**Hand-over after the customer visit: enclosed desktop fiber laser cutter with a portable laser unit**

The customer sells workshop equipment from a catalogue to technical schools, college labs and small shops. Their buyers cut brackets and panels from sheet metal in rooms where people wear no laser goggles. They expect 300 sales a year.

**What it must do**
- Cut mild steel up to 5 mm and stainless up to 2 mm, over a field of 300 x 300 mm.
- Move at 250 mm/s across the field. Height travel is 100 mm at 100 mm/s, with a 2 kg reserve for a heavier head.
- Carry 10 kg of work.
- Run two hours at a stretch, at 10 to 35 °C.
- Be a Class 1 laser product to IEC 60825-1 when closed. Pupils must be able to watch the cut. Opening any access must stop beam and motion.
- Let a teacher clear out scrap without tools.

**Where it stands**
- Everything, with its hoses, fits an island bench of 1,800 x 1,400 mm.
- Shelves hang 1,400 mm above the bench. Nothing may reach them, even when loading.
- The whole outfit weighs under 200 kg. Two people must be able to carry the laser unit to another bench.

**What it connects to**
- 230 V single phase, 5.2 kW in all, from IEC 60309 sockets of 16 A and 32 A. There is no water in these rooms.
- Oxygen, and nitrogen or air, at up to 16 bar in 6 mm tube.
- The school's fume filter, by a 125 mm hose.
- A PC, by USB.

**Money and maker**
The catalogue price is about €25,000, so works cost must stay under €12,000. The maker is a sheet-metal and machining shop. Tooling money is €10,000 in total, and its deburring tumbler takes no metal blank longer than 300 mm.

# The design

## What the brief asks of the machine

Cutting puts almost no force on the head, so acceleration sets the axis loads. I take 0.5 g, which reaches 250 mm/s in 250²/(2 x 4,905) = 6.4 mm. Estimated moving masses, with the 2 kg reserve, are 18 kg on Y (front to back), 8 kg on X and 4 kg on Z.

The harder demands are light, heat and room. No straight ray may leave the cabinet, the source must cool without water, and loading must stay below the shelves.

## Choosing the layout

| Choice | Taken | Alternative, and why it loses |
|---|---|---|
| Motion | Gantry over a fixed bed | A moving bed would drag the sheet along at 0.5 g. Cutting the full field leaves no room for a clamp, and with a friction of about 0.2 a loose sheet would slide. |
| X and Y drive | Ball screws, 16 mm with 10 mm lead | A plastic belt would run beside hot spatter, and it stretches. |
| Y screws | One, at the left | A second screw needs another motor, drive and housing. The cost aim rules it out if one is stiff enough. |
| Access | L-shaped lid, hinged 278 mm behind the front | Hinged at the rear edge and raised upright, it reaches 690 + 750 = 1,440 mm, into the shelves. |
| Deck | 12 mm aluminium, 15 kg | The same plate in steel weighs 43 kg. Those 28 kg more would lift the outfit from about 178 kg to over 200. |

The cabinet is 800 mm wide because of the X axis. The 540 mm beam, the 12 mm motor flange and the 75 mm motor end 11.5 mm inside the right wall.

## Driving a gantry from one side

| Axis | Needed | Rated thrust, 0.9 x 2π x torque / lead |
|---|---|---|
| Y, 1.27 N·m | 18 x 4.9 = 88 N | 718 N |
| X, 0.64 N·m | 8 x 4.9 = 39 N | 362 N |
| Z, 0.32 N·m, 5 mm lead | 4 x 14.7 = 59 N | 362 N |

Spinning up a large screw adds about 0.07 N·m. At full speed X and Y turn at 1,500 rpm and Z at 1,200 rpm, against 3,000 rpm rated.

The worst racking comes with the head at the far right, 495 mm from the Y screw. If all the moving mass sat there, 88 N x 0.495 m = 44 N·m. The two left guide blocks stand 80 mm apart and would take about 550 N each. These blocks are rated at about 5 kN, so they bear it. How far the beam's right end lags is to be worked out; if too far, the left blocks must stand wider apart. Two long dowels through riser, nut housing and saddle, and two short ones from riser to beam, keep the beam square.

Angular-contact bearing pairs hold each screw at its motor end. The far ends of X and Y float in a plain ball bearing, so warming doesn't load them. Z has a spring-applied brake, because its screw would run down without power.

## Getting the beam to the sheet

I choose an air-cooled 1,200 W fiber module. A 75 mm collimating lens and a 125 mm focusing lens enlarge the fiber's core 125/75 = 1.67 times. A dial with a crank pin moves the focusing lens from -7 to +6 mm. A protective glass sits below it in a drawer that pulls out at the front, once the two screws of its keeper are out.

The pumps take 100 V x 38 A = 3.8 kW, so about 2.6 kW becomes heat. A 15 K rise in the air needs 2,600/(1.2 x 1,005 x 15) = 0.14 m³/s. Two 48 W fans draw it through the module's fins by a sealed shroud.

## Keeping light in and fume down

- The lid has a 28 mm rim. A ledge laps it at the back and sides, foam seals the sill and felt fills the upper corners.
- The window is filter acrylic of optical density 6 at the laser's wavelength.
- Air enters through the electrical bay, passes down through the slats and leaves by the scrap drawer's rear wall. A 36 W fan pushes it into the 125 mm spigot.
- A bare 3 mm steel plate in the drawer takes the spent beam under the whole field.
- Coded sensors on lid and drawer act on a safety relay. It drops three contactors and the drives' torque.

The lid needs an estimated 19 N·m to hold at its worst angle. Two friction hinges set to 13 N·m hold 26 N·m.

## Making 300 a year without moulds

The tooling money is meant for three extrusion dies, whose quotes aren't in yet, and not for moulds or press tools.

| Pieces | Material | Process | What it asks of the shape |
|---|---|---|---|
| Base frame | S235 tube, 40 x 40 x 2.5 | Sawn, welded | Square cuts |
| Hood, lid, plinth, drawer, unit case | DC01, mostly 1.5 mm | Laser-cut, folded | Inside radius of one thickness, corner reliefs |
| Deck | 6061-T6 | Routed, drilled in a jig | All holes from above |
| Y beds, beam, Z base | 6063-T6 | Extruded, then milled | 0.5 mm stock on rail seats |
| Drive housings, saddles, head bodies | 6061-T6 | Milled | Room corners that a cutter can reach |
| Lens carrier; nozzle | Brass C360; copper | Turned | Round features |
| Slats, bed plate | DC01, 2 mm | Laser-cut, blackened | Flat, cheap to replace |
| Combs, sheet clamp | Stainless 304 | Laser-cut; combs folded | Slots through the bend |
| Window | Filter acrylic, 5 mm | Laser-cut | Flat |

Small aluminium pieces milled from block are tumbled. Longer sheet blanks don't fit the tumbler, so their edges are brushed before folding.

Motors, screws, rails, bearings, optics, hinges, supplies, drives, valves and the laser module are bought. X and Y share screw, bearings, coupling and drive housing.

## Leading fiber and cables

The umbilical leaves the laser unit low at the front, passes behind the cabinet and enters through the rear wall. Inside it hangs in a free arch, drawn with the fiber's least bend radius of 100 mm. Its length must be set by trial, so that it keeps this over the whole travel. A drag chain would need a track for each axis. The gantry's harness rolls in a loop along the right side. The gas valves sit outside the left wall, away from the mains.

## Building and servicing it

Frame, deck, bed and drawer come first, then the Y axis. The gantry is built aside and lowered on. The head follows, then the bulkhead, and the hood with its lid drops over everything. The wired electrical plate goes in through a rear hatch. The X and Y motors lift out sideways with the hood in place.

## Check against the brief

- **Field and height travel:** met, 300 x 300 x 100 mm, with the clamp removed. The clamp bar stands in the field and leaves less than 190 mm of its width. Its nut bar lies below the slats, in the beam's path, and must come out too: with the slats off, it tilts up, front end first, through the deck's opening.
- **Speeds and 2 kg reserve:** met by the figures above.
- **10 kg of work:** met. All 100 N in the middle of one slat gives 100 x 332/4 over 133 mm³, or 62 MPa. DC01 may yield from 140 MPa, which allows 6 mm of burn-in.
- **Cutting thickness:** to be tested.
- **Two hours at 35 °C:** to be tested, since the fans' flow against the fins is unknown.
- **Class 1:** to be tested. The weak places are the acrylic window and the 1.5 mm walls under a stray beam. Both must hold the full 1,200 W in a burn-through test; a wall that fails gets a second skin, and the window filter glass. These must pass the same test, since glass can crack in the heat, and the hinges must then hold all that this adds to the lid. With the fume hose off, light from the drawer can pass straight between the fan's blades, so the exhaust needs a baffle.
- **Watching the cut:** to be tested. The 390 x 300 mm window shows the middle of the field from about 24° above the horizontal, but its front edge only from 54°. If the smallest pupils can't look in so steeply, the window must reach lower.
- **Access stops beam and motion:** sensors on lid and drawer, to be tested. Missed on the screwed rear hatch and the laser unit's side covers, which have none. Each of these three must get a coded sensor that acts on the safety relay. To be worked out are a bracket for each, their leads, two of them through the umbilical, and further inputs, since all eleven plugs of the relay are taken.
- **Scrap without tools:** met; the drawer slides out. It has the same bow handle as the lid, since fingers would otherwise hook behind the flange along its front's lower edge, a bare sheet edge. The handle sits 12 mm above the front's middle, so that a driver passes over the beam plate to its screws.
- **Bench:** met as drawn, about 1,490 x 1,270 mm. The umbilical takes some 435 mm of that behind the cabinet. The fume hose isn't in the model, and its way past the umbilical must be laid out.
- **Shelves:** met, about 1,310 mm at the top of the lid's swing and 1,240 mm with it open.
- **Mass under 200 kg:** to be weighed. The stated mass is the 178 kg that the parts add up to; a budget of 156 kg would leave out 22 kg of them. The 22 kg left must also cover any second skins, the filter glass and the grips.
- **Carrying the laser unit:** missed. The budget is 50 kg, but its parts add up to about 55 kg. The handle's leg stands on a 1.5 mm roof. There is one grip only, so two people must lift by the floor's edges, 18 mm above the bench. Before that, the umbilical has to be unplugged at the head and in the electrical bay, its gas tube taken off the pressure switch, and the whole drawn out of the cabinet. Two folding grips on each side, clear of the bench and tied to the floor panel, must replace the handle. The umbilical's leads need plugs outside the rear wall, so that nobody reaches in beside the mains. To be worked out are how the grips' pull gets past the removable side covers to the floor, and how the leads part from fiber and gas tube ahead of the wall.
- **Gas, hose, sockets and USB:** connections met. Tightness at 16 bar is to be tested. The cords' 5 A and 18 A make 5.3 kW, so the drives' power must be capped before the 5.2 kW load is tested.
- **Works cost:** not costed; all parts must be priced against the €12,000 before release. The single Y screw, shared drive parts and folded sheet serve it.

Two more points stay open. The lid needs up to (26 + 19)/0.6 = 75 N at its handle, the price of hinges that hold anywhere; the customer must say whether that suits the users. The X and Y limit sensors trip only 1.5 mm before the buffers, so a gantry that overruns at 250 mm/s lands on rubber with ½ x 18 x 0.25² = 0.56 J, besides the energy of the turning screw and rotor. Whether the buffers absorb that is to be worked out; if not, the axes need a longer run-out.

The model that follows has neither the three sensors nor the exhaust baffle, grips and outside plugs, and each holds up its release. To do next:

1. Burn-test pane and walls, since the outcome sets the lid's weight.
2. Work out the sensors, baffle, grips and plugs, and draw them in.
3. Try every stop, and lift the complete unit.

design.py (build123d, millimetres) builds the pieces and their assembly, and ends with product, the parts list, where each made piece names the folder of its shop programs. Its other words: bodies: what moves as one, the first standing still; joins: how the copies of a body hold; joints: a tree, each at 0 in the pose drawn; holds_by: the pair that keeps a setting, or hand, or load; stops: copies that meet at the end of a range; loops: pins that close a linkage; couples: gears, screws, belts and cables; cables: drawn only; order: each copy with the way it comes from, and how far; show: about six seconds of the product at work; comes_out: pulls right out; along: threaded on before the wire is fixed; carries: the load of its use; yearly: how many are made in a year; spec: the ratings, loads, sizes and flows of such a product; drives: what moves each axis; tools: tool points with their payload; unit: two parts of one bought reducer or screw. Part 1 of 5:

FILE: design.py
"""Enclosed desktop fiber laser cutter: a cabinet with a three-axis gantry, and its portable laser unit."""

import math
from types import SimpleNamespace as Sizes

from build123d import *


SHEET = 1.5  # skins; every bend has an inside radius of one thickness
HEAVY_SHEET = 2
RELIEF = 1  # between two flanges at a corner
LEAD_IN = 0.5
SIDES = (-1, 1)
CLEAR = {3: 3.4, 4: 4.5, 5: 5.5, 6: 6.6, 8: 9}  # ISO 273, medium
COUNTERBORE = {3: (6, 3), 4: (8, 4.5), 5: (9.5, 5.5), 8: (14.5, 8.5)}
CLINCH = {3: (4.2, 6.3, 1.5), 4: (5.4, 7.9, 2), 6: (8.7, 11, 4)}  # self-clinching nuts: hole, body, height
STANDOFF = {3: 4.2, 4: 7.1}  # self-clinching standoffs: hole
PITCH = {3: 0.5, 4: 0.7, 5: 0.8, 6: 1, 8: 1.25, 10: 1.5}
PIN_PRESS, PIN_SLIP = {3: 2.98, 6: 5.97}, {6: 6.02}  # reamed holes for ISO 2338 pins
PANEL_HOLE = 22.3  # IEC 60947-5-1 buttons and switches


def grid(us, vs):
    return [(u, v) for u in us for v in vs]


def shifted(points, by):
    return [(u + by[0], v + by[1]) for u, v in points]


def both(offset, middle=0):
    return (middle - offset, middle + offset)


def row(count, pitch, middle=0):
    return [middle + (k - (count - 1) / 2) * pitch for k in range(count)]


def diagonals(circle):
    """Four places at 45 degrees on a bolt circle."""
    half = circle / 2 * math.cos(math.radians(45))
    return grid(both(half), both(half))


# Cabinet: x from its middle, y from its front, z from the bench
HALF, DEPTH, CORNER = 400, 750, 35
FOOT_D, FOOT_H = 55, 30
DECK_Z, DECK_T = 155, 12
PLINTH_Z = DECK_Z - DECK_T
PLINTH_H, PLINTH_FLANGE, PLINTH_SCREW_IN = PLINTH_Z - FOOT_H, 22, 13
PLUG_D, PLUG_YS, PLUG_Z = 32, (83, 500), 105
PLINTH_SCREWS = grid(row(4, 200), [PLINTH_SCREW_IN]) + grid(both(HALF - PLINTH_SCREW_IN), (315, 695)) + grid(both(330), [DEPTH - PLINTH_SCREW_IN])
TUBE, TUBE_WALL, TUBE_R, FRAME_IN = 40, 2.5, 5, 45
RIVET_HOLE, RIVET_HEAD, RIVET_L, RIVET_THREAD = 11, (15, 1.5), 14, 9  # M8 rivet nuts, as set; the deck rests on their heads
FRAME_Z = PLINTH_Z - RIVET_HEAD[1]
FRAME_X, CROSS_YS = HALF - FRAME_IN, (FRAME_IN, 465, DEPTH - FRAME_IN)
SIDE_TUBE_L, CROSS_TUBE_L = DEPTH - 2 * FRAME_IN + TUBE, 2 * FRAME_X - TUBE
SIDE_TUBE_NUTS, CROSS_TUBE_NUTS = row(3, 280), both(225)
FOOT_PLATE_T, NUT_BAR_T = 10, 8
LEG_L = FRAME_Z - FOOT_H - TUBE - FOOT_PLATE_T
FRAME_NUTS = [grid([x], [DEPTH / 2 + y for y in SIDE_TUBE_NUTS]) for x in both(FRAME_X)] + [grid(CROSS_TUBE_NUTS, [y]) for y in CROSS_YS]  # tube by tube
DECK_SCREWS = [place for places in FRAME_NUTS for place in places]
DRAWER_HALF, DRAWER_H, DRAWER_GAP = 320, 72, 2
TRAY_HALF, TRAY_H, TRAY_PLAY, RUNNER_Z = 316, 56.5, 1.5, 40
TRAY_LAP, TRAY_LAP_H = 60, 58  # the tray's front wall turns back under the cross tube, so that no ray reaches the gap over the drawer front
RUNNER_L, RUNNER_FLOOR, RUNNER_SIDE, FLARE, FLARE_ANGLE = 672, 22, 28, 12, 30  # the runners' ends flare, to lead the tray in
TOP_STRIP_X, TOP_STRIP_Y = (305, 345), 67  # over the tray's sides: it can't tip, and the fan draws no false air
TRAY_END = CROSS_YS[1] + TUBE / 2
DRAWER_SENSOR_Z, DRAWER_SENSOR_BACK = 74, 7  # the sensor hangs under its bracket
DRAWER_HANDLE_Z = 78  # a driver passes over the beam plate to its screws
BEAM_PLATE, BEAM_PLATE_LEG = (340, 340, 3), 18
SUCTION, SUCTION_AT, SUCTION_GAP = (150, 50), (120, 76), 1  # duct from the tray's rear wall to the exhaust fan
SUCTION_YS = (TRAY_END + SUCTION_GAP, DEPTH)
FAN_BOX, FAN_BOX_SCREWS = (160, 130, 50), grid(both(90), both(35))

# Bed
BED_X, BED_Y = (-135, 205), (25, 430)  # the opening in the deck
BED_PLATE_X, BED_PLATE_Y = (-259, 238), (6, 660)
BED_Z = DECK_Z + HEAVY_SHEET
BED_MIDDLE = (sum(BED_X) / 2, 248)
COMB_L, COMB_H, COMB_FLANGE = 350, 45, 32
COMB_XS = (BED_X[0] + 4, BED_X[1] - 4)
COMB_SCREW_OUT, COMB_SCREW_YS = 21, both(150)
BED_SCREWS = grid((COMB_XS[0] - COMB_SCREW_OUT, COMB_XS[1] + COMB_SCREW_OUT), [BED_MIDDLE[1] + y for y in COMB_SCREW_YS])
BED_REAR_SCREWS = grid((-150, 200), [640])
SILL_SCREW = (0, 11)
SLATS, SLAT_PITCH, SLAT_H, SLAT_L, TOOTH, TOOTH_H = 12, 30, 30, 338, 13, 10
CLAMP_X, CLAMP_Y, CLAMP_T = (80, 165), (36, 425), 3
CLAMP_SCREW_X, CLAMP_SCREW_YS = 105, (98, 368)
JACK_SCREWS, JACK_L = grid([155], CLAMP_SCREW_YS), 8  # they set the bar's heel as high as the work, up to 6
NUT_BAR_Y, NUT_BAR_DROP = (CROSS_YS[0] + TUBE / 2 + 2, CROSS_YS[1] - TUBE / 2 - 2), 2
NUT_LEDGE = (320, 15)
WORK_X, WORK_Y, WORK_T = (-128, 98), (36, 425), 2
WORK_CUTS = [(-68, 105, 56), (12, 130, 84), (10, 230, 88)]  # x, y, diameter

# Hood and lid: z from the deck
HOOD_H, OPENING, NOTCH, JAMB = 535, 270, 280, 32
STRIP_W, STRIP_H = 16, 420
REAR_HALF = HALF - CORNER - 20
LUG, LUG_L, LUG_HOLE = 20, 36, 12
LUGS = [(s * (HALF - SHEET), y, 90 + s * 90) for s in SIDES for y in (70, 400)]  # x, y, way it points; their screws are reached through the opening
HOOD_SCREWS = [(x + LUG_HOLE * math.cos(math.radians(a)), y + LUG_HOLE * math.sin(math.radians(a))) for x, y, a in LUGS]
LID_GAP, LID_RIM, LID_LIP, GUSSET = 3, 28, 20, 75
LID_HALF, LID_END, LID_LOW = OPENING - LID_GAP, NOTCH - 4, 5
LID_LEDGE_Y, LID_LEDGE_LAP, LID_LEDGE_SEAT = 110, 18, 6
HINGE_Y, HINGE_X, HINGE_L, LEAF_T, LEAF_W, KNUCKLE_D = 278, 167, 130, 10, 42, 16
HINGE_Z = HOOD_H + LEAF_T
HINGE_SCREW_XS, HINGE_SCREW_Y = row(3, 45), 26
HINGE_RAIL_W, HINGE_RAIL_T, HINGE_PLATE, SEAL_T = 126, 3, (175, 60, 5), 4
SEAL_Y, FELT_W, FELT_LAP = (15, 25), 12, 10
WINDOW, WINDOW_R, WINDOW_Z = (390, 300), 25, 252
WINDOW_FRAME, PANE_T = (456, 354), 5
WINDOW_STUDS = [p for p in grid(row(3, 208), row(3, 164)) if p != (0, 0)]
HANDLE_SPAN, HANDLE_Z = 275, 33

# Electrical bay: z from the deck
BULKHEAD_Y, BULKHEAD_FLANGE, BULKHEAD_GAP = 672, 22, 1
BULKHEAD_SCREWS = grid(row(4, 230), [BULKHEAD_Y + 13])
PLATE, PLATE_Z, PLATE_OFF = (620, 310), 190, 8
PLATE_SCREWS = grid(row(3, PLATE[0] / 2 - 8), both(PLATE[1] / 2 - 8))
HATCH, COVER_LAP = (PLATE[0] + 20, PLATE[1] + 20), 20  # the wired plate goes in through it
COVER_SCREWS = [p for p in grid(row(3, HATCH[0] / 2 + 11), row(3, HATCH[1] / 2 + 11)) if p != (0, 0)]
FAN, FAN_T, FAN_SCREWS, FAN_HOLE = 120, 38, grid(both(52.5), both(52.5)), 116  # 120 mm fan frame
EXHAUST, DUCT_D, DUCT_L = (SUCTION_AT[0], 89), 125, 50  # z from the bench; spigot for a 125 hose to the filter
AIR_INLETS = [(x, *both(50, PLATE_Z)) for x in row(20, 12, 130)]  # in the bulkhead; the electrical plate shades them
HOSE_D, HOSE_HOLE, HOSE_ENTRY = 30, 44, (300, 405)
FIBER_BEND, ARCH_TURN = 100, 15  # least bend radius of the armoured fiber; the arch over the head points this far right of straight back
HARNESS_HOLE, HARNESS_ENTRIES = 30, grid(both(360), [70])
GLAND_HOLE, GLAND_BARREL, GLAND_H, GLAND_ROOM = 40.3, 8, 26, 56  # M40 conduit gland
CORD_HOLE, SOCKET_HOLE = 20.3, 22.3  # M20 gland, M22 socket
CORD_AT, BREAKER_AT, USB_AT, EARTH_AT = (-300, 470), (-215, 470), (-60, 420), (-300, 390)
DECK_CABLE_AT, FAN_CABLE_AT, DECK_CABLE_HOLE, LEAD_HOLE = (-60, 737), (-15, 737), 16, 10
BOND_AT, COVER_BOND_AT, DECK_BOND_AT = (-260, 390), (-196, 138), (-220, 738)  # bonding leads
GAS_AT, GAS_CLIP_AT, GAS_GLAND_AT = (158, 330), (283, 18), (135, 150)  # y, z outside the left wall: in the open air, and away from the mains
RESET_AT = (75, GAS_AT[1])  # y, z on the left wall, an arm's length from the opening

MAINS_PLUG = {16: (44, 120), 32: (57, 150)}  # IEC 60309, by amperes
MAINS_PLUGS = [(x, 1000, d / 2) for x, (d, _) in zip((CORD_AT[0], -785), MAINS_PLUG.values())]

# Laser unit: x from its middle, y from its front, z from the bench
UNIT_AT = (-895, -20, 0)
UNIT_HALF, UNIT_H = 188.5, 560
UNIT_L = 650
UNIT_FOOT_H, UNIT_FEET = 18, grid(both(163), (55, UNIT_L - 55))
UNIT_FLOOR = UNIT_FOOT_H + HEAVY_SHEET
BROW_Z, SLOPE, CONSOLE_END, CONSOLE_BEVEL = 450, 30, 257, 12
CREST_Y = (UNIT_H - BROW_Z) / math.tan(math.radians(SLOPE))
UNIT_ROOF_Z, EAVE_Z, SKIRT_Z = 477, 456, 427
FACET_X, FACET_Y, FACET_Z = 143, 50, 105  # the cut lower corners of the front
RECESS = [(-127, 42), (127, 42), (163, 112), (163, 424), (-163, 424), (-163, 112)]
RECESS_DEPTH, CASE_FLANGE = 25, 28
SIDE_SCREWS = {"front": grid([14], (132, 338)), "rear": grid([UNIT_L - 14], (132, 338)), "cheek": [(164, 443)],
               "roof": [(UNIT_L - 164, 443)], "floor": grid((164, UNIT_L - 164), [33])}
MESH_HALF, MESH_Z, MESH_D, MESH_PITCH, VEE_HALF = 152, (332, 412), 5, 8, 72
SLOT_W, SLOT_PITCH, SLOT_STEP, SLOT_WEB, SLOT_COLUMNS, SLOT_X, SLOT_Z = 5.5, 11.5, 38, 6, 14, -78, (100, 290)
STOP_AT, SWITCHES_AT = (66, 295), grid([93], (238, 178))
OUTLET_AT, OUTLET_SCREWS, OUTLET_T = (65, 92), grid(both(28), both(27)), 4
SCREEN, SCREEN_BODY, SCREEN_GLASS, SCREEN_UP = (230, 146), (196, 124), (154, 86), 115
SCREEN_SCREWS = grid(both(107), both(50))
HOLDER_X, HOLDER_UPS = 136, (68, 184)  # slots for a torch holder
GRIP_W, GRIP_H, GRIP_KNEE = 50, 20, 455
WEDGE_W, WEDGE_FOOT, WEDGE_HEAD, WEDGE_END, WEDGE_SCREW_YS = 46, 470, 425, 548, (485, 520)
MODULE_FANS, CASE_FAN = [(-85, 110), (-85, 245)], (85, 245)
UNIT_FANS = [*MODULE_FANS, CASE_FAN]
UNIT_CORD_AT, UNIT_BREAKER_AT, UNIT_EARTH_AT = (110, 390), (30, 390), (150, 350)
UNIT_BOND_AT, SIDE_BOND_AT = (-130, 380), (590, 380)  # bonding leads
MODULE, MODULE_AT, MODULE_SCREWS = (160, 450, 310), (-85, 335), grid(both(60), both(190))
MODULE_END = MODULE_AT[1] + MODULE[1] / 2
SHROUD, SHROUD_AT = (150, 280), (MODULE_AT[0], 177.5)
SHROUD_SEAL_W, SHROUD_SEAL_T, SHROUD_GAP = 10, 8, 5.5
DIODE_SUPPLY, DIODE_SUPPLY_AT, DIODE_SUPPLY_SCREWS = (110, 250, 110), (95, 465), grid(both(40), both(100))
SHELF_X, SHELF_Y = (-165, 120), (125, 570)
SHELF_Z = UNIT_FLOOR + MODULE[2]

# Ball screw drives: z runs from the motor's face along the screw, -y points to the foot
LARGE = Sizes(  # X and Y: 60 mm servo flange, SFS1610 screw, 7001 bearings
    name="Large", flange=60, flange_t=12, pilot=50, circle=70, bolt=5, shaft=14, shaft_l=30, width=42, foot=26, top=20,
    room=(34, 12, 48), room_r=6.5, room_floor=17, feet=grid(both(9), (22, 38)), foot_screw=5, coupling=(30, 17, 45), end=10,
    lock=(17, 46), bearing=(12, 28, 8), length=70, throat=26, cap=40, cap_bore=23, cap_t=4, cap_screw=4, cap_screws=grid(both(15), both(15)),
    d=16, lead=10, thread=468, nut=(28, 47), nut_flange=(48, 40, 10), nut_circle=38, nut_screw=5, housing_l=40)
SMALL = Sizes(  # Z: 40 mm servo flange, SFS1205 screw, 708 bearings
    name="Small", flange=40, flange_t=8, pilot=30, circle=46, bolt=4, shaft=8, shaft_l=20, width=40, foot=21, top=20,
    room=(26, 8, 35), room_r=5.5, room_floor=11, feet=grid(both(7), (15, 28)), foot_screw=4, coupling=(19, 11, 32), end=6,
    lock=(12, 33), bearing=(8, 22, 7), length=53, throat=20, cap=38, cap_bore=18, cap_t=3, cap_screw=3, cap_screws=grid(both(14), both(14)),
    d=12, lead=5, thread=142, nut=(24, 31), nut_flange=(40, 30, 10), nut_circle=32, nut_screw=4, housing_l=22)
SCREW_KEY = 5  # a hexagon key holds the screw's far end, while a socket reaches the lock nut through the throat
SHAFT_SLOT = 16  # the X and Y motors lift out sideways through it, with the hood in place
CAP_NIP = 0.3  # the outer rings stand proud, so that the cap clamps them
TAIL_BEARING, TAIL_L, TAIL_TOP, TAIL_SCREW_X = (10, 26, 8), 14, 17, 17  # 6000
MOTOR_L, MOTOR_FLANGE_T = {"Y": 92, "X": 75, "Z": 84}, 6
RAIL_15 = Sizes(w=15, h=12.5, pitch=60, screw=4, sink=(7.5, 5.3), top=24, low=4.5, block=(34, 40), taps=grid(both(13), [0]), tap=4, tap_l=6)  # EGR15U, EGH15SA
RAIL_12 = Sizes(w=12, h=8, pitch=25, screw=3, sink=(6, 4.5), top=13, low=3, block=(27, 45), taps=grid(both(10), both(10)), tap=3, tap_l=3.5)  # MGN12, MGN12H
RAILS = {"Y": (RAIL_15, 430, 7), "X": (RAIL_15, 410, 7), "Z": (RAIL_12, 150, 6)}  # kind, length, screws
SHOULDER, SKIM = 1.5, 0.5  # each rail lies against a milled shoulder; stock on the extrusions' seats
BUFFER, STOP_PAD = 10, 3
SENSOR, SENSOR_SCREWS = (18, 30, 10), grid(both(5), [22])
SENSOR_LEAD, SENSOR_SETTING = 5, 2  # a sensor trips with the flag's edge this far short of its middle; its slots
GUARD, GUARD_SCREWS, GUARD_TAG = (18, 36, 26), grid([0], (10, 28)), (18, 17, 3)  # coded safety sensors and their transponders
LID_GUARD_AT = (238, JAMB + 1)
FLAG, FLAG_SCREWS, FLAG_REACH, FLAG_SETTING = (22, 46), grid(both(5), [0]), 30, 3
PLATE_T = 8

TRAVELS, FOCUS_RANGE = ((-35, 265), (-45, 255), (-16.5, 83.5)), (-7, 6)  # X, Y and Z; on its lower stop the nozzle is still above the slats
OVERRUNS = (3, 3, 1)  # from the end of a travel to its buffer; the limit sensor trips halfway
X_RANGE, Y_RANGE, Z_RANGE = [(low - over, high + over) for (low, high), over in zip(TRAVELS, OVERRUNS)]
X_TRIPS, Y_TRIPS, Z_TRIPS = [[end + s * ((over + FLAG[0]) / 2 + SENSOR_LEAD) for s, end in zip(SIDES, travel)] for travel, over in zip(TRAVELS, OVERRUNS)]
HEAD_X, GANTRY_Y, TIP_Z = -75, 285, 175

# Y axis
Y_RAIL_XS, Y_BED_L, Y_BED_T, Y_BED_OUT = (-305, 285), 560, 10, 72
Y_MIDDLE = GANTRY_Y + sum(Y_RANGE) / 2
Y_SEAT = DECK_Z + Y_BED_T
Y_BED_SCREWS = grid((-28, 38), row(3, 227))
Y_BED_DOWELS, Y_SEAT_W, Y_RIB = grid([38], both(200)), 44, (RAIL_15.w / 2, RAIL_15.w / 2 + 3)
DOWEL_SLOT = 2  # a bed's second dowel stands in a slot along the rail, and sets only its direction
SADDLE, SADDLE_LIP, Y_BLOCK_YS = (54, 124, 10), 3, both(40)
SADDLE_Z = Y_SEAT + RAIL_15.top + SADDLE[2]
Y_HOUSING, Y_HOUSING_XS = (52, 42), both(20.5)
Y_HOUSING_SCREWS, Y_HOUSING_DOWELS = grid(Y_HOUSING_XS, both(12)), grid(Y_HOUSING_XS, [0])  # the dowels keep the gantry square
Y_SCREW_Z = SADDLE_Z + Y_HOUSING[1] / 2
Y_MOTOR_Y = Y_MIDDLE - Y_BED_L / 2 - LARGE.flange_t
Y_STOPS = [GANTRY_Y + end + s * (Y_BLOCK_YS[1] + RAIL_15.block[1] / 2 + BUFFER) for s, end in zip(SIDES, Y_RANGE)]
PEDESTAL_H, PEDESTAL_BUFFER_Z = Y_SCREW_Z - LARGE.foot - Y_SEAT, 18.5
PEDESTAL_HEEL = 25  # behind the tail block's screws
TAIL_AT = LARGE.length + LARGE.thread + TAIL_L / 2
TAIL_FEET = grid(both(TAIL_SCREW_X), [TAIL_AT])
Y_FLAG_AT = (-11, 52)
Y_SENSORS = [(Y_FLAG_AT[0] - FLAG_REACH, GANTRY_Y + Y_FLAG_AT[1] + end - Y_MIDDLE) for end in Y_TRIPS]
Y_LEDGE = SADDLE_Z - 1 - SENSOR[2] - DECK_Z

# X axis: y from the beam's front, z from its middle
BEAM_Y, BEAM_Z, BEAM_X, BEAM_H, BEAM_D, BEAM_WALL, BEAM_LIP = GANTRY_Y - 28, 312, (-240, 300), 80, 63, 16, 18
X_RAIL_ZS = both(30)
X_SHOULDER_Z = X_RAIL_ZS[1] + RAIL_15.w / 2
X_MIDDLE = HEAD_X + sum(X_RANGE) / 2
X_MOTOR_X, X_SCREW_Y = BEAM_X[1] + LARGE.flange_t, BEAM_D - BEAM_WALL - LARGE.foot
RISER_X, RISER_T, RISER_W, RISER_BOLT_YS, RISER_DOWEL_XS, POST_W = -215, 12, 50, both(10), both(17), 30
RISER_Z = SADDLE_Z + Y_HOUSING[1]
CARRIAGE, X_BLOCK_XS, X_HOUSING_SCREWS = (100, 102), both(28), grid(both(12), both(5.5))
X_STOP, X_STOP_BUFFER = (16, 34), RAIL_15.top + PLATE_T / 2
X_STOPS = [HEAD_X + end + s * (CARRIAGE[0] / 2 + BUFFER + X_STOP[0] / 2) for s, end in zip(SIDES, X_RANGE)]
X_SENSORS = [(HEAD_X + end, FLAG_REACH - X_STOP_BUFFER) for end in X_TRIPS]
JUNCTION_X, JUNCTION = 160, (100, 36, 24)
CLIP_WALL, CLIP_W, HARNESS_D, LOOP_D, SLEEVE_D = 1.5, 12, 11, 6, 24  # P-clips, and what they hold
CLIP_R = {d: d / 2 + CLIP_WALL for d in (HARNESS_D, LOOP_D, SLEEVE_D)}
CLIP_REACH = {d: r + CLIP_W / 2 for d, r in CLIP_R.items()}
LOOP_CLIP_AT = (34, 12)  # on the beam's back, near the middle of the carriage's travel
HARNESS_X, HARNESS_YS, HARNESS_Z = HALF - 32, (GANTRY_Y - 12, 530), DECK_Z + 100
BRACKET_X, BRACKET_LEG, BRACKET_SCREWS = Y_RAIL_XS[1] + POST_W / 2, 32, grid([0], (-13, -24))
DECK_CLIP_AT = (HARNESS_X + CLIP_REACH[HARNESS_D], HARNESS_YS[1])
BRACKET_CLIP_AT = (DECK_CLIP_AT[0] - BRACKET_X, HARNESS_YS[0] - GANTRY_Y)
CARRIAGE_Y = BEAM_Y - RAIL_15.top - PLATE_T

# Z axis: x from the head's axis
Z_BASE, Z_BASE_ZS, Z_CHANNEL, Z_FLOOR = (70, 47), (205, 412), 43, 8
Z_FACE = CARRIAGE_Y - Z_BASE[1]
Z_SCREW_Y = Z_BASE[1] - Z_FLOOR - SMALL.foot
Z_RAIL_XS, Z_BLOCK_Z = both(29), 302
Z_SHOULDER_X = Z_RAIL_XS[1] - RAIL_12.w / 2
Z_MOTOR_Z = Z_BASE_ZS[0] + SMALL.thread + SMALL.length
Z_RAIL_Z = Z_BASE_ZS[1] - RAILS["Z"][1] / 2
Z_BASE_SCREWS = grid(both(14), both(25))
Z_NUT_Z = Z_MOTOR_Z - SMALL.length - SMALL.cap_t - STOP_PAD - Z_RANGE[1] - SMALL.housing_l / 2
Z_HOUSING_SCREWS = grid(both(10), both(5))
Z_STOP, Z_STOP_SCREWS = (22, 30, 12), grid([0], (-7, -23))
Z_STOP_Z = Z_BLOCK_Z + Z_RANGE[0] - RAIL_12.block[1] / 2 - STOP_PAD
Z_SLIDE, Z_SLIDE_Y, Z_FLAG_Z = (92, 68), Z_FACE - RAIL_12.top - PLATE_T, 255
SPLITTER_Z, SPLITTER = 392, (44, 30, 20)
Z_SENSORS = [(FLAG_REACH - RAIL_12.top - PLATE_T / 2, Z_FLAG_Z + end) for end in Z_TRIPS]

# Cutting head: z from the nozzle's tip
HEAD_W, HEAD_ZS, SENSOR_BODY_Z = 52, (68, 162), 46
HEAD_Y = Z_SLIDE_Y - PLATE_T - HEAD_W / 2
MOUNT, MOUNT_SCREWS, HEAD_SCREWS = (90, 63), grid(both(37.5), row(3, 25)), grid(both(20), both(15))
MOUNT_Z = Z_BLOCK_Z - TIP_Z
BODY_SCREWS, COLLAR_SCREWS = grid(both(22), both(22)), diagonals(44)
OPTIC_D, LENS_T, GLASS_T, BEAM_BORE, RING_D, RING_T, FINE_PITCH = 30, 6, 5, 26, 32, 4, 0.75
CARRIER_D, CARRIER_ZS, LENS_SEAT = 36, (112, 148), 14
SILICA, FOCUSING_F, COLLIMATING_F = 1.45, 125, 75  # refractive index at 1080 nm, focal lengths
COLLIMATOR_ZS, COLLAR_D, COLLAR_T, SOCKET_THREAD = (CARRIER_ZS[1] + FOCUS_RANGE[1], 224), 52, 4, 20
SOCKET_H, PLUG_H = 42, 16
STAY_ZS, STAY_SCREWS, STAY_CLIP_AT = (142, 224), grid(both(13), [148]), (-3, 215)  # the hoses' drag goes into the head, not into the fiber's plug
DIAL_Z, DIAL_HUB, DIAL_FLANGE, DIAL_RECESS, DIAL_KNOB, CRANK, CRANK_PIN, GROOVE_R = 134, 20, 27, 3.75, 22, 7.5, 3, 14.5
DIAL_PLATE_T, DIAL_GRIP, DIAL_SCREWS = 3, 13, grid(both(18), [0])
DIAL_RANGE = [math.degrees(math.asin(end / CRANK)) for end in FOCUS_RANGE]
GLASS_DRAWER, GLASS_DRAWER_BACK, GLASS_DRAWER_PLAY, GLASS_DRAWER_LIP, KEEPER_LAP = (36, 20), 19, 0.1, 12, 4
GLASS_SEAT, GLASS_SEAL, GLASS_RAMP, FINGER_HOLLOW = 9, (26, 1.6), (0.8, 30), (14, 1.5)  # the ramp rides over the seal: height, angle
DRAWER_SEAL_GROOVE, DRAWER_SEAL_DEPTH = (15, 19), 1.1
KEEPER_SCREWS = grid(both(13), [HEAD_ZS[0] + GLASS_DRAWER[1] + 7])
NOZZLE_L, NOZZLE_THREAD, CERAMIC, LOCK_THREAD = 22, 8, ((14, 31), (20, 57)), 24
CERAMIC_PINS, CERAMIC_PIN_HOLE, CERAMIC_SEAL = grid([0], both(8.3)), 2.03, (13.5, 1.2)
GAS_BORE, GAS_CHAMBER, GAS_PORT_Z = 10, (12, 8), 62
CENTRING_HOLE, CENTRING_SINK = 4.1, 6.6  # the sensor body shifts 0.5 each way under its screws, to centre the nozzle on the beam
AMPLIFIER_SCREWS, SENSE_LEAD_AT = grid((2, 14), [57]), (8, 55)

# Turned pieces as (radius, z), from the lower end upward
NOZZLE_OUTSIDE = [(1.75, 0), (5.5, NOZZLE_L - 4), (5.5, NOZZLE_L), (3.4, NOZZLE_L), (3.4, NOZZLE_L + 1.5), (NOZZLE_THREAD / 2, NOZZLE_L + 1.5),
                  (NOZZLE_THREAD / 2, NOZZLE_L + 6.5), (NOZZLE_THREAD / 2 - LEAD_IN, NOZZLE_L + 7)]
NOZZLE_ORIFICE = 1.5
NOZZLE_STEPS = [(2, NOZZLE_ORIFICE, 2.8), (9, 2.8, 5)]  # z, bore below, bore above: clear of the beam at the lowest focus
LOCK_NUT_OUTSIDE = [(9, 27), (14, 33), (14, SENSOR_BODY_Z - 0.5), (11.2, SENSOR_BODY_Z - 0.5), (11.2, SENSOR_BODY_Z + 1.5), (LOCK_THREAD / 2, SENSOR_BODY_Z + 1.5),
                    (LOCK_THREAD / 2, SENSOR_BODY_Z + 6.5), (LOCK_THREAD / 2 - LEAD_IN, SENSOR_BODY_Z + 7)]

EAR, LEDGE, LEDGE_H, PLUG_TOP = 6, 18, 14, 22
FIN_PITCH, FIN_GAP, DRIVER_FAN_AT, DRIVER_FAN_T = 5, 3.5, (-40, 9), 25
DRIVER_FAN_SCREWS = shifted(FAN_SCREWS, DRIVER_FAN_AT)
BAY = {
    "Servo supply": ((250, 127, 41), 4, [(165, -80)]),
    "Control supply": ((129, 97, 30), 7, [(-55, -92)]),
    "Servo drive": ((118, 76, 34), 7, [(-235, 102), (-92, 102), (235, 102)]),  # X, Z, Y
    "Height controller": ((100, 70, 30), 3, [(90, 102)]),
    "Safety relay": ((132, 50, 40), 11, [(59, 25)]),
    "Contactor": ((60, 50, 42), 4, [(180, 25)]),
    "Mains filter": ((60, 50, 30), 4, [(265, 25)]),
    "Harness terminal": ((84, 44, 24), 7, [(-250, -120)]),
}
GAS_BLOCK, GAUGE_D = (48, 44, 22), 40
GAS_TRAIN = {
    "Gas regulator": (GAS_BLOCK, 2, grid(both(80), [30])),  # one for oxygen, one for nitrogen or air
    "Gas valve": (GAS_BLOCK, 3, grid(both(80), [-30])),
    "Pressure switch": (GAS_BLOCK, 4, [(0, -30)]),
}
SHELF = {
    "Diode driver": ((200, 130, 38), 5, [(-30, 300)]),
    "Unit supply": ((159, 97, 30), 4, [(-70, 420)]),
    "Contactor": ((60, 50, 42), 4, [(70, 400), (70, 455)]),
    "Mains filter": ((60, 50, 30), 4, [(40, 515)]),
    "Fuse terminal": ((40, 50, 30), 2, [(-80, 515)]),
}
DRIVER_H, DRIVER_AT = SHELF["Diode driver"][0][2], SHELF["Diode driver"][2][0]
BOARD_T, BOARD_OFF, BOARD_HOLE_IN, HEADER_H = 1.6, 8, 5, 7
MOTION_BOARD, MOTION_BOARD_AT = (160, 100), (-110, 8)
MOTION_SOCKETS = dict(zip(("X drive", "Z drive", "Y drive", "Height", "Laser", "XZ limits"), grid(row(6, 23), [42]))) | \
    dict(zip(("Valve 1", "Valve 2", "Fan", "Y low", "Y high", "Pressure", "Safe", "Supply"), grid(row(8, 18), [-42])))
MOTION_USB = (58, 6)
INTERFACE_BOARD, INTERFACE_BOARD_AT = (130, 80), (45, 190)
INTERFACE_SOCKETS = dict(zip(("Supply", "Driver", "Module", "Case fan", "Driver fan"), grid(row(5, 22), [32]))) | \
    dict(zip(("Screen", "Cabinet", "Enable"), grid(row(3, 24, -20), [-32])))


def board_holes(size):
    return grid(both(size[0] / 2 - BOARD_HOLE_IN), both(size[1] / 2 - BOARD_HOLE_IN))


def ear_holes(size, place=(0, 0)):
    return shifted(grid(both(size[0] / 2 + EAR), [0]), place)


def plug_places(size, count):
    return grid(row(count, min(24, size[0] / count)), [(LEDGE - size[1]) / 2])


def device_holes(devices):
    return [p for size, _, places in devices.values() for place in places for p in ear_holes(size, place)]


# ---------------------------------------------------------------- sketch planes and features


def level(z):
    """(x, y) at height z; depths count upward."""
    return Plane.XY.offset(z)


def side(x):
    """(y, z) at x; depths count to the right."""
    return Plane.YZ.offset(x)


def front(y):
    """(x, z) at y; depths count toward the front."""
    return Plane.XZ.offset(-y)


def corners(us, vs):
    return [(us[0], vs[0]), (us[1], vs[0]), (us[1], vs[1]), (us[0], vs[1])]


def push(sketch, plane, depth, mode=Mode.ADD):
    extrude(sketch.sketch, amount=depth, dir=plane.z_dir, mode=mode)


def block(xs, ys, zs, mode=Mode.ADD):
    with Locations((sum(xs) / 2, sum(ys) / 2, sum(zs) / 2)):
        Box(abs(xs[1] - xs[0]), abs(ys[1] - ys[0]), abs(zs[1] - zs[0]), mode=mode)


def pad(plane, outline, depth, mode=Mode.ADD):
    """Extrudes a polygon; a third number at a corner is its radius."""
    with BuildSketch(plane) as sketch:
        Polygon(*[p[:2] for p in outline], align=None)
        for u, v, radius in (p for p in outline if len(p) == 3):
            fillet(sketch.vertices().sort_by_distance((u, v, 0))[0], radius)
    push(sketch, plane, depth, mode)


def slabs(plane, places, size, depth, radius=0, mode=Mode.ADD):
    with BuildSketch(plane) as sketch:
        with Locations(*places):
            RectangleRounded(*size, radius) if radius else Rectangle(*size)
    push(sketch, plane, depth, mode)


def windows(plane, places, size, depth, radius=0):
    slabs(plane, places, size, depth, radius, Mode.SUBTRACT)


def bosses(plane, places, d, depth, mode=Mode.ADD):
    with BuildSketch(plane) as sketch:
        with Locations(*places):
            Circle(d / 2)
    push(sketch, plane, depth, mode)


def holes(plane, places, d, depth):
    bosses(plane, places, d, depth, Mode.SUBTRACT)


def long_holes(places, d, travel, depth, turn=0):
    """Slots along x, or turned from it, from z = 0 upward."""
    with BuildSketch() as sketch:
        with Locations(*places):
            SlotCenterToCenter(travel, d, rotation=turn)
    push(sketch, level(0), depth, Mode.SUBTRACT)


def counterbores(plane, places, screw, depth):
    holes(plane, places, CLEAR[screw], depth)
    holes(plane, places, COUNTERBORE[screw][0], math.copysign(COUNTERBORE[screw][1], depth))


def seat(z, d, depth):
    """A fitting bore on the z axis, with its lead-in."""
    lead = math.copysign(LEAD_IN, depth)
    turned([(0, z), (d / 2 + LEAD_IN, z), (d / 2, z + lead), (d / 2, z + depth), (0, z + depth)], Mode.SUBTRACT)


def hexagon(z, flats, depth, mode=Mode.ADD):
    with BuildSketch(level(z)) as sketch:
        RegularPolygon(flats / 2, 6, major_radius=False)
    push(sketch, level(z), depth, mode)


def turned(profile, mode=Mode.ADD):
    """Revolves (radius, z) points about the z axis."""
    with BuildSketch(Plane.XZ) as sketch:
        Polygon(*profile, align=None)
    revolve(sketch.sketch, Axis.Z, mode=mode)


def folded(plane, path, span, t=SHEET):
    """Contour flange: sheet on the left of a path, bent at each corner.
    span is its extent along the plane's normal, or a function of (u, v) that gives it."""
    reach = span if callable(span) else lambda u, v: span
    points = [Vector(*p) for p in path]
    ways = [(b - a).normalized() for a, b in zip(points, points[1:])]
    turns = [0, *(math.atan2(a.cross(b).Z, a.dot(b)) for a, b in zip(ways, ways[1:])), 0]
    setbacks = [(2 * t if turn > 0 else t) * math.tan(abs(turn) / 2) for turn in turns]
    for k, way in enumerate(ways):
        start, end, turn = points[k] + way * setbacks[k], points[k + 1] - way * setbacks[k + 1], turns[k + 1]
        along = plane.x_dir * way.X + plane.y_dir * way.Y
        left, length = plane.z_dir.cross(along), (end - start).length
        first, last = reach(start.X, start.Y), reach(end.X, end.Y)
        pad(Plane(plane.from_local_coords(start), along, -left), [(0, first[0]), (length, last[0]), (length, last[1]), (0, first[1])], -t)
        if turn:
            beyond = points[k + 1] + ways[k + 1] * setbacks[k + 1]
            low, high = reach(beyond.X, beyond.Y)
            root = plane.from_local_coords(end)
            with BuildSketch(Plane(root, left, along)) as edge:
                Polygon(*corners((0, t), (max(low, last[0]), min(high, last[1]))), align=None)
            axis = Axis(root + left * 2 * t, plane.z_dir) if turn > 0 else Axis(root - left * t, -plane.z_dir)
            revolve(edge.sketch, axis, math.degrees(abs(turn)))


def wall(height, angle=90, trim=(RELIEF, RELIEF)):
    return Sizes(height=height, angle=math.radians(angle), trim=trim)


def rounds(places, d):
    return [Wire.make_circle(d / 2, Plane((u, v, 0))) for u, v in places]


def slots(places, width):
    """Outlines of upright slots, each given as (u, bottom, top)."""
    r = width / 2
    return [Wire([Edge.make_line((u + r, low + r), (u + r, high - r)), Edge.make_three_point_arc((u + r, high - r), (u, high), (u - r, high - r)),
                  Edge.make_line((u - r, high - r), (u - r, low + r)), Edge.make_three_point_arc((u - r, low + r), (u, low), (u + r, low + r))])
            for u, low, high in places]


def pan(plane, outline, walls, t=SHEET, openings=()):
    """Base flange with edge flanges. The outline runs anticlockwise round the outside;
    walls maps an edge's number to the wall that rises from it along the plane's normal."""
    points = [Vector(*p) for p in outline]
    ways = [(b - a).normalized() for a, b in zip(points, points[1:] + points[:1])]
    backs = [2 * t * math.tan(walls[k].angle / 2) if k in walls else 0 for k in range(len(points))]
    flat = [p + (ways[k] * backs[k - 1] - ways[k - 1] * backs[k]) / ways[k - 1].cross(ways[k]).Z for k, p in enumerate(points)]
    for k, w in walls.items():
        along = plane.x_dir * ways[k].X + plane.y_dir * ways[k].Y
        start, end = ((flat[n % len(flat)] - points[k]).dot(ways[k]) for n in (k, k + 1))
        section = Plane(plane.from_local_coords(points[k]), along.cross(plane.z_dir), -along)
        path = [(-backs[k] - RELIEF / 2, 0), (0, 0), (w.height * math.cos(w.angle), w.height * math.sin(w.angle))]
        folded(section, path, (w.trim[1] - end, -start - w.trim[0]), t)
    extrude(plane * Face(Wire.make_polygon(flat), list(openings)), amount=t, dir=plane.z_dir)


def tube(plane, size, wall_t, radius, length):
    with BuildSketch(plane) as sketch:
        RectangleRounded(*size, radius)
        RectangleRounded(size[0] - 2 * wall_t, size[1] - 2 * wall_t, radius - wall_t, mode=Mode.SUBTRACT)
    push(sketch, plane, length)


def other_hand(part):
    with BuildPart() as mirrored:
        add(part)
        mirror(about=Plane.YZ, mode=Mode.REPLACE)
    return mirrored.part


CENTRE = [(0, 0)]


# ---------------------------------------------------------------- plinth and drawer


def plinth_wall(plan):
    """Wall along the plan. Its square faces turn in under the deck; those of the corners run straight up to it."""
    folded(level(0), plan, lambda x, y: (0, PLINTH_H - 2 * SHEET * (abs(x) == HALF or y in (0, DEPTH))))
    for a, b in zip(plan, plan[1:]):
        if a[0] == b[0] or a[1] == b[1]:
            along = Vector(b) - Vector(a)
            section = Plane(Vector(*a, PLINTH_H), Vector(0, 0, 1).cross(along), along)
            folded(section, [(PLINTH_FLANGE, 0), (0, 0), (0, -PLINTH_FLANGE)], (2 * SHEET, along.length - 2 * SHEET))


def make_plinth_skin():
    with BuildPart() as skin:
        plinth_wall([(-HALF, DEPTH - CORNER), (-HALF, CORNER), (CORNER - HALF, 0), (HALF - CORNER, 0), (HALF, CORNER), (HALF, DEPTH - CORNER)])
        windows(front(0), CENTRE, (2 * (DRAWER_HALF + DRAWER_GAP), 2 * (DRAWER_H + DRAWER_GAP)), -SHEET, 3)
        holes(side(HALF), grid(PLUG_YS, [PLUG_Z - FOOT_H]), PLUG_D, -SHEET)
        holes(level(PLINTH_H), PLINTH_SCREWS, CLEAR[6], -SHEET)
    return skin.part


def make_plinth_back():
    with BuildPart() as back:
        plinth_wall([(HALF - SHEET, DEPTH - CORNER + SHEET), (HALF - CORNER, DEPTH), (CORNER - HALF, DEPTH), (SHEET - HALF, DEPTH - CORNER + SHEET)])
        holes(level(PLINTH_H), PLINTH_SCREWS, CLEAR[6], -SHEET)
        holes(level(PLINTH_H), [DECK_CABLE_AT, FAN_CABLE_AT], LEAD_HOLE, -SHEET)
        holes(front(DEPTH), [(FAN_CABLE_AT[0], EXHAUST[1] - FOOT_H)], LEAD_HOLE, SHEET)
        windows(front(DEPTH), shifted([SUCTION_AT], (0, -FOOT_H)), (SUCTION[0] + 4, SUCTION[1] + 4), SHEET, 3)
        holes(front(DEPTH), shifted(FAN_BOX_SCREWS, (EXHAUST[0], EXHAUST[1] - FOOT_H)), CLINCH[4][0], SHEET)
    return back.part


def make_drawer_front():
    with BuildPart() as face:
        pan(level(0), corners(both(DRAWER_HALF), both(DRAWER_H / 2)), {1: wall(14), 2: wall(14), 3: wall(14)})
        holes(level(0), grid(both(HANDLE_SPAN / 2), [FOOT_H + DRAWER_H / 2 - DRAWER_HANDLE_Z]), CLEAR[6], SHEET)
    return face.part


def make_drawer_tray():
    """The fume leaves through the slots of its rear wall; scrap stays behind."""
    with BuildPart() as tray:
        pan(level(0), corners(both(TRAY_HALF), (SHEET, TRAY_END)), {0: wall(TRAY_H / 2)} | {k: wall(TRAY_H) for k in (1, 2, 3)})
        folded(side(0), [(SHEET + TRAY_LAP, TRAY_LAP_H), (SHEET, TRAY_LAP_H), (SHEET, TRAY_H / 2)], both(TRAY_HALF - 2 * SHEET - RELIEF))
        windows(front(TRAY_END), grid(row(13, 11, SUCTION_AT[0]), [TRAY_H - 25]), (8, 40), SHEET, 2)
        holes(front(SHEET), grid(both(HANDLE_SPAN / 2), [DRAWER_HANDLE_Z - RUNNER_Z - SHEET]), CLEAR[6], -SHEET)
    return tray.part


def make_beam_plate():
    """Bare steel under the whole cutting field: it takes the spent beam and the melt. It stands off the tray's floor, in the draught."""
    with BuildPart() as plate:
        half = BEAM_PLATE[0] / 2
        folded(front(0), [(half, 0), (half, BEAM_PLATE_LEG), (-half, BEAM_PLATE_LEG), (-half, 0)], both(BEAM_PLATE[1] / 2), BEAM_PLATE[2])
    return plate.part


def make_suction_duct():
    with BuildPart() as duct:
        tube(front(SUCTION_YS[1]), SUCTION, SHEET, 2 * SHEET, SUCTION_YS[1] - SUCTION_YS[0])
    return duct.part


def make_suction_flange():
    with BuildPart() as flange:
        slabs(front(0), [EXHAUST], (FAN_BOX[0] + 40, FAN_BOX[1]), -SHEET, 6)
        windows(front(0), [SUCTION_AT], (SUCTION[0] - 2 * SHEET, SUCTION[1] - 2 * SHEET), -SHEET, SHEET)
        holes(front(0), shifted(FAN_BOX_SCREWS, EXHAUST), CLEAR[4], -SHEET)
    return flange.part


def make_fan_box():
    with BuildPart() as box:
        wide, high, deep = FAN_BOX
        pan(level(0), corners(both(wide / 2), both(high / 2)), {k: wall(deep, trim=(0, 0)) for k in range(4)},
            openings=rounds(CENTRE, FAN_HOLE - 2) + rounds(FAN_SCREWS, CLINCH[4][0]))
    return box.part


def make_exhaust_duct():
    with BuildPart() as duct:
        turned(corners((DUCT_D / 2 - SHEET, DUCT_D / 2), (0, DUCT_L)))
    return duct.part


def make_duct_flange():
    with BuildPart() as flange:
        slabs(level(0), CENTRE, (FAN_BOX[1], FAN_BOX[1]), SHEET, 8)
        holes(level(0), CENTRE, FAN_HOLE, SHEET)
        holes(level(0), FAN_SCREWS, CLEAR[4], SHEET)
    return flange.part


# ---------------------------------------------------------------- hood


def under_roof(x, y):
    """Extent of the hood's wall, which stops under the roof and its bevel."""
    return 0, min(HOOD_H - SHEET, HOOD_H - CORNER + max(y, SHEET / math.sqrt(2)) - SHEET * math.sqrt(2))


def make_hood_side_right():
    with BuildPart() as panel:
        folded(level(0), [(OPENING, JAMB - SHEET), (OPENING, 0), (HALF - CORNER, 0), (HALF, CORNER),
                          (HALF, DEPTH - CORNER), (HALF - CORNER, DEPTH), (REAR_HALF, DEPTH)], under_roof)
        folded(level(0), [(OPENING - STRIP_W, JAMB), (OPENING, JAMB), (OPENING, JAMB / 2)], (HEAVY_SHEET + RELIEF, STRIP_H))
        edge, reach = JAMB - SHEET, CORNER + 3.5
        pad(side(OPENING), [(edge, HOOD_H - JAMB - 8), (reach, HOOD_H - JAMB), (reach, HOOD_H - 2), (CORNER + 0.2, HOOD_H - 2),
                            (edge, under_roof(OPENING, edge)[1])], SHEET)
    return panel.part


GAS_WALL = Plane((-HALF, *GAS_AT), (0, 0, -1), (-1, 0, 0))


def make_hood_side_left():
    blank = other_hand(make_hood_side_right())
    with BuildPart() as panel:
        add(blank)
        holes(GAS_WALL, device_holes(GAS_TRAIN), CLINCH[4][0], -SHEET)
        holes(side(-HALF), [GAS_CLIP_AT], CLINCH[4][0], SHEET)
        holes(side(-HALF), [GAS_GLAND_AT], CORD_HOLE, SHEET)
        holes(side(-HALF), [RESET_AT], PANEL_HOLE, SHEET)
    return panel.part


def make_roof():
    with BuildPart() as roof:
        edge, notch_x = CORNER + 2, OPENING + 2 * SHEET
        pad(level(0), [(0, NOTCH), (notch_x, NOTCH), (notch_x, edge), (HALF, edge), (HALF, DEPTH - CORNER), (HALF - CORNER, DEPTH), (0, DEPTH)], -SHEET)
        folded(side(0), [(edge, 0), (CORNER, 0), (0, -CORNER)], lambda y, z: (OPENING, min(HALF, HALF - CORNER + y)))
        folded(front(0), [(OPENING + JAMB, 0), (OPENING, 0), (OPENING, -JAMB)], (SHEET - NOTCH, -edge - 2))
        mirror(about=Plane.YZ)
        holes(level(0), hinge_screws(1), CLEAR[5], -SHEET)
    return roof.part


def make_hinge_rail():
    """Channel under the roof: it closes the back of the notch and takes the hinges' moment to the side walls."""
    with BuildPart() as rail:
        back, edge = NOTCH + HINGE_RAIL_W, SHEET - JAMB
        folded(side(0), [(back, edge), (back, 0), (NOTCH, 0), (NOTCH, edge)], both(HALF - SHEET), HINGE_RAIL_T)
        holes(level(0), hinge_screws(1), CLEAR[5], -HINGE_RAIL_T)
    return rail.part


def make_lid_ledge():
    """Under the three sides of the notch: it laps the lid's rim, so that no light leaves by the gaps."""
    with BuildPart() as ledge:
        inner, outer = OPENING - STRIP_W, OPENING + LID_LEDGE_SEAT
        right = [(inner, NOTCH - LID_LEDGE_LAP, 3), (inner, LID_LEDGE_Y, 3), (outer, LID_LEDGE_Y, 3), (outer, NOTCH + LID_LEDGE_SEAT, 3)]
        pad(level(0), right + [(-x, y, r) for x, y, r in right[::-1]], -SHEET)
    return ledge.part


def make_corner_seal():
    """Felt on the jamb: it fills the gap beside the lid's gusset, from the door strip to the ledge."""
    with BuildPart() as seal:
        low, under, end, cut = STRIP_H - FELT_LAP, HOOD_H - JAMB, LID_LEDGE_Y + FELT_LAP, 6.5
        pad(side(-SEAL_T / 2), [(JAMB - FELT_W, low), (JAMB, low), (JAMB, under - cut), (JAMB + cut, under), (end, under), (end, under + FELT_W),
                                (JAMB, under + FELT_W), (JAMB - FELT_W, under)], SEAL_T)
    return seal.part


def hinge_screws(toward):
    return grid([s * HINGE_X + x for s in SIDES for x in HINGE_SCREW_XS], [HINGE_Y + toward * HINGE_SCREW_Y])


def make_rear_wall():
    with BuildPart() as rear:
        face = front(0)
        pad(face, corners(both(REAR_HALF), (0, HOOD_H - SHEET)), SHEET)
        windows(face, [(0, PLATE_Z)], HATCH, SHEET, 8)
        holes(face, shifted(COVER_SCREWS, (0, PLATE_Z)), CLINCH[4][0], SHEET)
        for places, d in (([HOSE_ENTRY], GLAND_HOLE), ([CORD_AT], CORD_HOLE), ([USB_AT], SOCKET_HOLE), ([BREAKER_AT], PANEL_HOLE), ([EARTH_AT, BOND_AT], 5)):
            holes(face, places, d, SHEET)
    return rear.part


def make_rear_cover():
    with BuildPart() as cover:
        vents = [(x, *both(25, z)) for x, z in grid(row(20, 28), both(105))]
        openings = slots(vents, 4) + rounds(COVER_SCREWS, CLEAR[4]) + rounds([(COVER_BOND_AT[0], -COVER_BOND_AT[1])], 5)
        pan(level(0), corners(both(HATCH[0] / 2 + COVER_LAP), both(HATCH[1] / 2 + COVER_LAP)), {}, openings=openings)
        fillet(cover.edges().filter_by(Axis.Z).filter_by(lambda e: abs(e.center().X) > HATCH[0] / 2 + COVER_LAP - 1), 6)
    return cover.part


def make_hood_lug():
    with BuildPart() as lug:
        folded(front(0), [(0, LUG), (0, 0), (LUG, 0)], both(LUG_L / 2), HEAVY_SHEET)
        holes(level(0), [(LUG_HOLE, 0)], CLEAR[6], HEAVY_SHEET)
    return lug.part


# ---------------------------------------------------------------- lid, drawn shut


def make_lid_skin():
    with BuildPart() as skin:
        folded(side(0), [(LID_END, HOOD_H - LID_RIM), (LID_END, HOOD_H), (CORNER, HOOD_H), (0, HOOD_H - CORNER),
                         (0, LID_LOW), (LID_RIM, LID_LOW), (LID_RIM, LID_LOW + LID_LIP)], both(LID_HALF - SHEET))
        windows(front(0), [(0, WINDOW_Z)], WINDOW, -SHEET, WINDOW_R)
        holes(front(0), shifted(WINDOW_STUDS, (0, WINDOW_Z)), 5, -SHEET)
        holes(front(0), grid(both(HANDLE_SPAN / 2), [HANDLE_Z]), CLEAR[6], -SHEET)
        holes(level(HOOD_H), hinge_screws(-1), CLEAR[5], -SHEET)
    return skin.part

def make_lid_cheek_right():
    with BuildPart() as cheek:
        knee, root = HOOD_H - LID_RIM, LID_RIM - 2 * SHEET
        lip = (LID_LOW + LID_LIP + 0.5, knee - GUSSET - 2)
        pad(side(LID_HALF), [(LID_END, HOOD_H, 3), (CORNER, HOOD_H, 3), (0, HOOD_H - CORNER, 3), (0, LID_LOW, 3), (LID_RIM, LID_LOW, 3),
                             (LID_RIM, lip[0] - 2), (root, lip[0] - 2), (root, lip[1] + 2), (LID_RIM, knee - GUSSET),
                             (LID_RIM + GUSSET, knee), (LID_END, knee)], -SHEET)
        folded(level(0), [(LID_HALF, LID_RIM / 2), (LID_HALF, LID_RIM), (LID_HALF - LID_LIP, LID_RIM)], lip)
    return cheek.part


def make_lid_cheek_left():
    return other_hand(make_lid_cheek_right())


def make_hinge_plate():
    """Doubler under a hinge's wing: it takes the moment to the lid's cheek."""
    (length, wide, t), x, y = HINGE_PLATE, LID_HALF - SHEET, LID_END - 2 * SHEET - RELIEF
    with BuildPart() as plate:
        pad(level(-t / 2), [(u, v, 2) for u, v in corners((x - length, x), (y - wide, y))], t)
        holes(level(-t / 2), hinge_screws(-1), CLEAR[5], t)
    return plate.part


def make_pane():
    """Amber filter acrylic, optical density 6 at 1,060 to 1,090 nm."""
    with BuildPart() as pane:
        slabs(level(0), CENTRE, (WINDOW_FRAME[0] - 6, WINDOW_FRAME[1] - 4), PANE_T, 5)
        holes(level(0), WINDOW_STUDS, 7, PANE_T)
    return pane.part


def make_window_frame():
    with BuildPart() as frame:
        slabs(level(0), CENTRE, WINDOW_FRAME, SHEET, 3)
        windows(level(0), CENTRE, WINDOW, SHEET, WINDOW_R)
        holes(level(0), WINDOW_STUDS, CLEAR[5], SHEET)
    return frame.part


def make_lid_pad():
    with BuildPart() as buffer:
        slabs(level(0), CENTRE, (LID_LIP - 2, LID_LIP - 3), JAMB - LID_RIM, 1)
    return buffer.part


def make_lid_seal():
    with BuildPart() as seal:
        slabs(level(0), CENTRE, (2 * OPENING - RELIEF, SEAL_Y[1] - SEAL_Y[0]), SEAL_T, 1)
    return seal.part


def hinge_leaf(way, knuckles):
    """One leaf of the friction hinge; way is -1 below the pin's plane and 1 above it."""
    step = HINGE_L / 5
    block(both(HINGE_L / 2), (KNUCKLE_D / 2 + 1, LEAF_W), (0, way * LEAF_T))
    for x in row(knuckles, 2 * step):
        bosses(side(x - step / 2 + 0.05), CENTRE, KNUCKLE_D, step - 0.1)
        block(both(step / 2 - 0.05, x), (0, KNUCKLE_D), (0, way * (KNUCKLE_D / 2 - 1)))
    holes(level(way * LEAF_T), grid(HINGE_SCREW_XS, [HINGE_SCREW_Y]), 5, -way * 8)


def make_hinge_base():
    with BuildPart() as leaf:
        hinge_leaf(-1, 3)
        bosses(side(-HINGE_L / 2 - 1), CENTRE, 8, HINGE_L + 2)
    return leaf.part


def make_hinge_wing():
    with BuildPart() as leaf:
        hinge_leaf(1, 2)
        holes(side(-HINGE_L / 2), CENTRE, 8.05, HINGE_L)
    return leaf.part


def make_lid_handle():
    with BuildPart() as handle:
        with BuildLine(Plane.XZ):
            FilletPolyline((-HANDLE_SPAN / 2, 0), (-HANDLE_SPAN / 2, 40), (HANDLE_SPAN / 2, 40), (HANDLE_SPAN / 2, 0), radius=18)
        with BuildSketch():
            with Locations((-HANDLE_SPAN / 2, 0)):
                Circle(6)
        sweep()
        holes(level(0), grid(both(HANDLE_SPAN / 2), [0]), 6, 14)
    return handle.part


# ---------------------------------------------------------------- laser unit's case

CONSOLE = Plane((0, 0, BROW_Z), (1, 0, 0), (0, -math.sin(math.radians(SLOPE)), math.cos(math.radians(SLOPE))))
FACET = [Vector(UNIT_HALF - SHEET, SHEET, FACET_Z), Vector(FACET_X, SHEET, UNIT_FLOOR), Vector(UNIT_HALF - SHEET, FACET_Y, UNIT_FLOOR)]
FACET_PLANE = Plane(FACET[1], FACET[2] - FACET[1], (FACET[2] - FACET[1]).cross(FACET[0] - FACET[1]))


def side_nut_holes(where):
    for s in SIDES:
        holes(side(s * UNIT_HALF), SIDE_SCREWS[where], CLINCH[4][0], -s * HEAVY_SHEET)


def make_unit_floor():
    with BuildPart() as floor:
        outline = [(FACET_X - SHEET, 0), (UNIT_HALF, FACET_Y + SHEET), (UNIT_HALF, UNIT_L), (-UNIT_HALF, UNIT_L), (-UNIT_HALF, FACET_Y + SHEET), (SHEET - FACET_X, 0)]
        trim = (6, CASE_FLANGE + RELIEF)
        pan(level(UNIT_FOOT_H), outline, {1: wall(CASE_FLANGE, trim=trim), 3: wall(CASE_FLANGE, trim=trim[::-1])}, HEAVY_SHEET)
        side_nut_holes("floor")
        holes(level(UNIT_FOOT_H), UNIT_FEET, CLINCH[6][0], HEAVY_SHEET)
        holes(level(UNIT_FOOT_H), shifted(MODULE_SCREWS, MODULE_AT) + shifted(DIODE_SUPPLY_SCREWS, DIODE_SUPPLY_AT), CLEAR[5], HEAVY_SHEET)
    return floor.part


def make_unit_bezel():
    with BuildPart() as bezel:
        top, crown = BROW_Z - SHEET * math.cos(math.radians(SLOPE)), UNIT_HALF - CONSOLE_BEVEL
        knee = FACET_Z + SHEET * (FACET_Z - UNIT_FLOOR) / (UNIT_HALF - SHEET - FACET_X)
        right = [(FACET_X, UNIT_FLOOR), (UNIT_HALF, knee), (UNIT_HALF, top - CONSOLE_BEVEL - 1), (crown, top)]
        trim = (8, top - CONSOLE_BEVEL + 2.5 - SKIRT_Z)
        pan(Plane((0, 0, 0), (-1, 0, 0), (0, 1, 0)), right + [(-x, z) for x, z in right[::-1]],
            {1: wall(CASE_FLANGE, trim=trim), 5: wall(CASE_FLANGE, trim=trim[::-1])})
        pad(front(0), RECESS, -SHEET, Mode.SUBTRACT)
        side_nut_holes("front")
    return bezel.part


def mesh_holes():
    """Staggered perforations on both sides of the vee."""
    step = MESH_PITCH * math.sin(math.radians(60))
    rows = row(round((MESH_Z[1] - MESH_Z[0]) / step), step, sum(MESH_Z) / 2)
    return [(x, z) for k, z in enumerate(rows) for x in row(2 * MESH_HALF // MESH_PITCH + k % 2, MESH_PITCH)
            if abs(x) > VEE_HALF * (z - MESH_Z[0]) / (MESH_Z[1] - MESH_Z[0]) + MESH_D]


def air_slots():
    """Upright slots as (x, bottom, top): those of the vee, and the staggered ones of the lower grille."""
    rise = (MESH_Z[1] - MESH_Z[0]) / VEE_HALF
    vee = [(x, MESH_Z[0] + 6 + abs(x) * rise, MESH_Z[1]) for x in row(19, 6.5)]
    starts = [(x, SLOT_Z[0] + (n - k % 2 / 2) * SLOT_STEP) for k, x in enumerate(row(SLOT_COLUMNS, SLOT_PITCH, SLOT_X)) for n in range(5 + k % 2)]
    (x, _, top), *lower = [(x, max(z, SLOT_Z[0]), min(z + SLOT_STEP, SLOT_Z[1]) - SLOT_WEB) for x, z in starts]
    return vee, [(x, RECESS[-1][1], top), *lower]  # the corner slot ends clear of the bend


def make_unit_front():
    with BuildPart() as panel:
        outline = [(x + math.copysign(SHEET, x), z + math.copysign(SHEET, z - MESH_Z[0])) for x, z in RECESS]
        vee, lower = air_slots()
        openings = (slots(vee, 3.5) + slots(lower, SLOT_W) + rounds(mesh_holes(), MESH_D) + rounds([STOP_AT, *SWITCHES_AT], PANEL_HOLE)
                    + rounds([OUTLET_AT], GLAND_ROOM) + rounds(shifted(OUTLET_SCREWS, OUTLET_AT), CLINCH[4][0]))
        pan(front(RECESS_DEPTH + SHEET), outline, {k: wall(RECESS_DEPTH) for k in range(len(outline))}, openings=openings)
    return panel.part
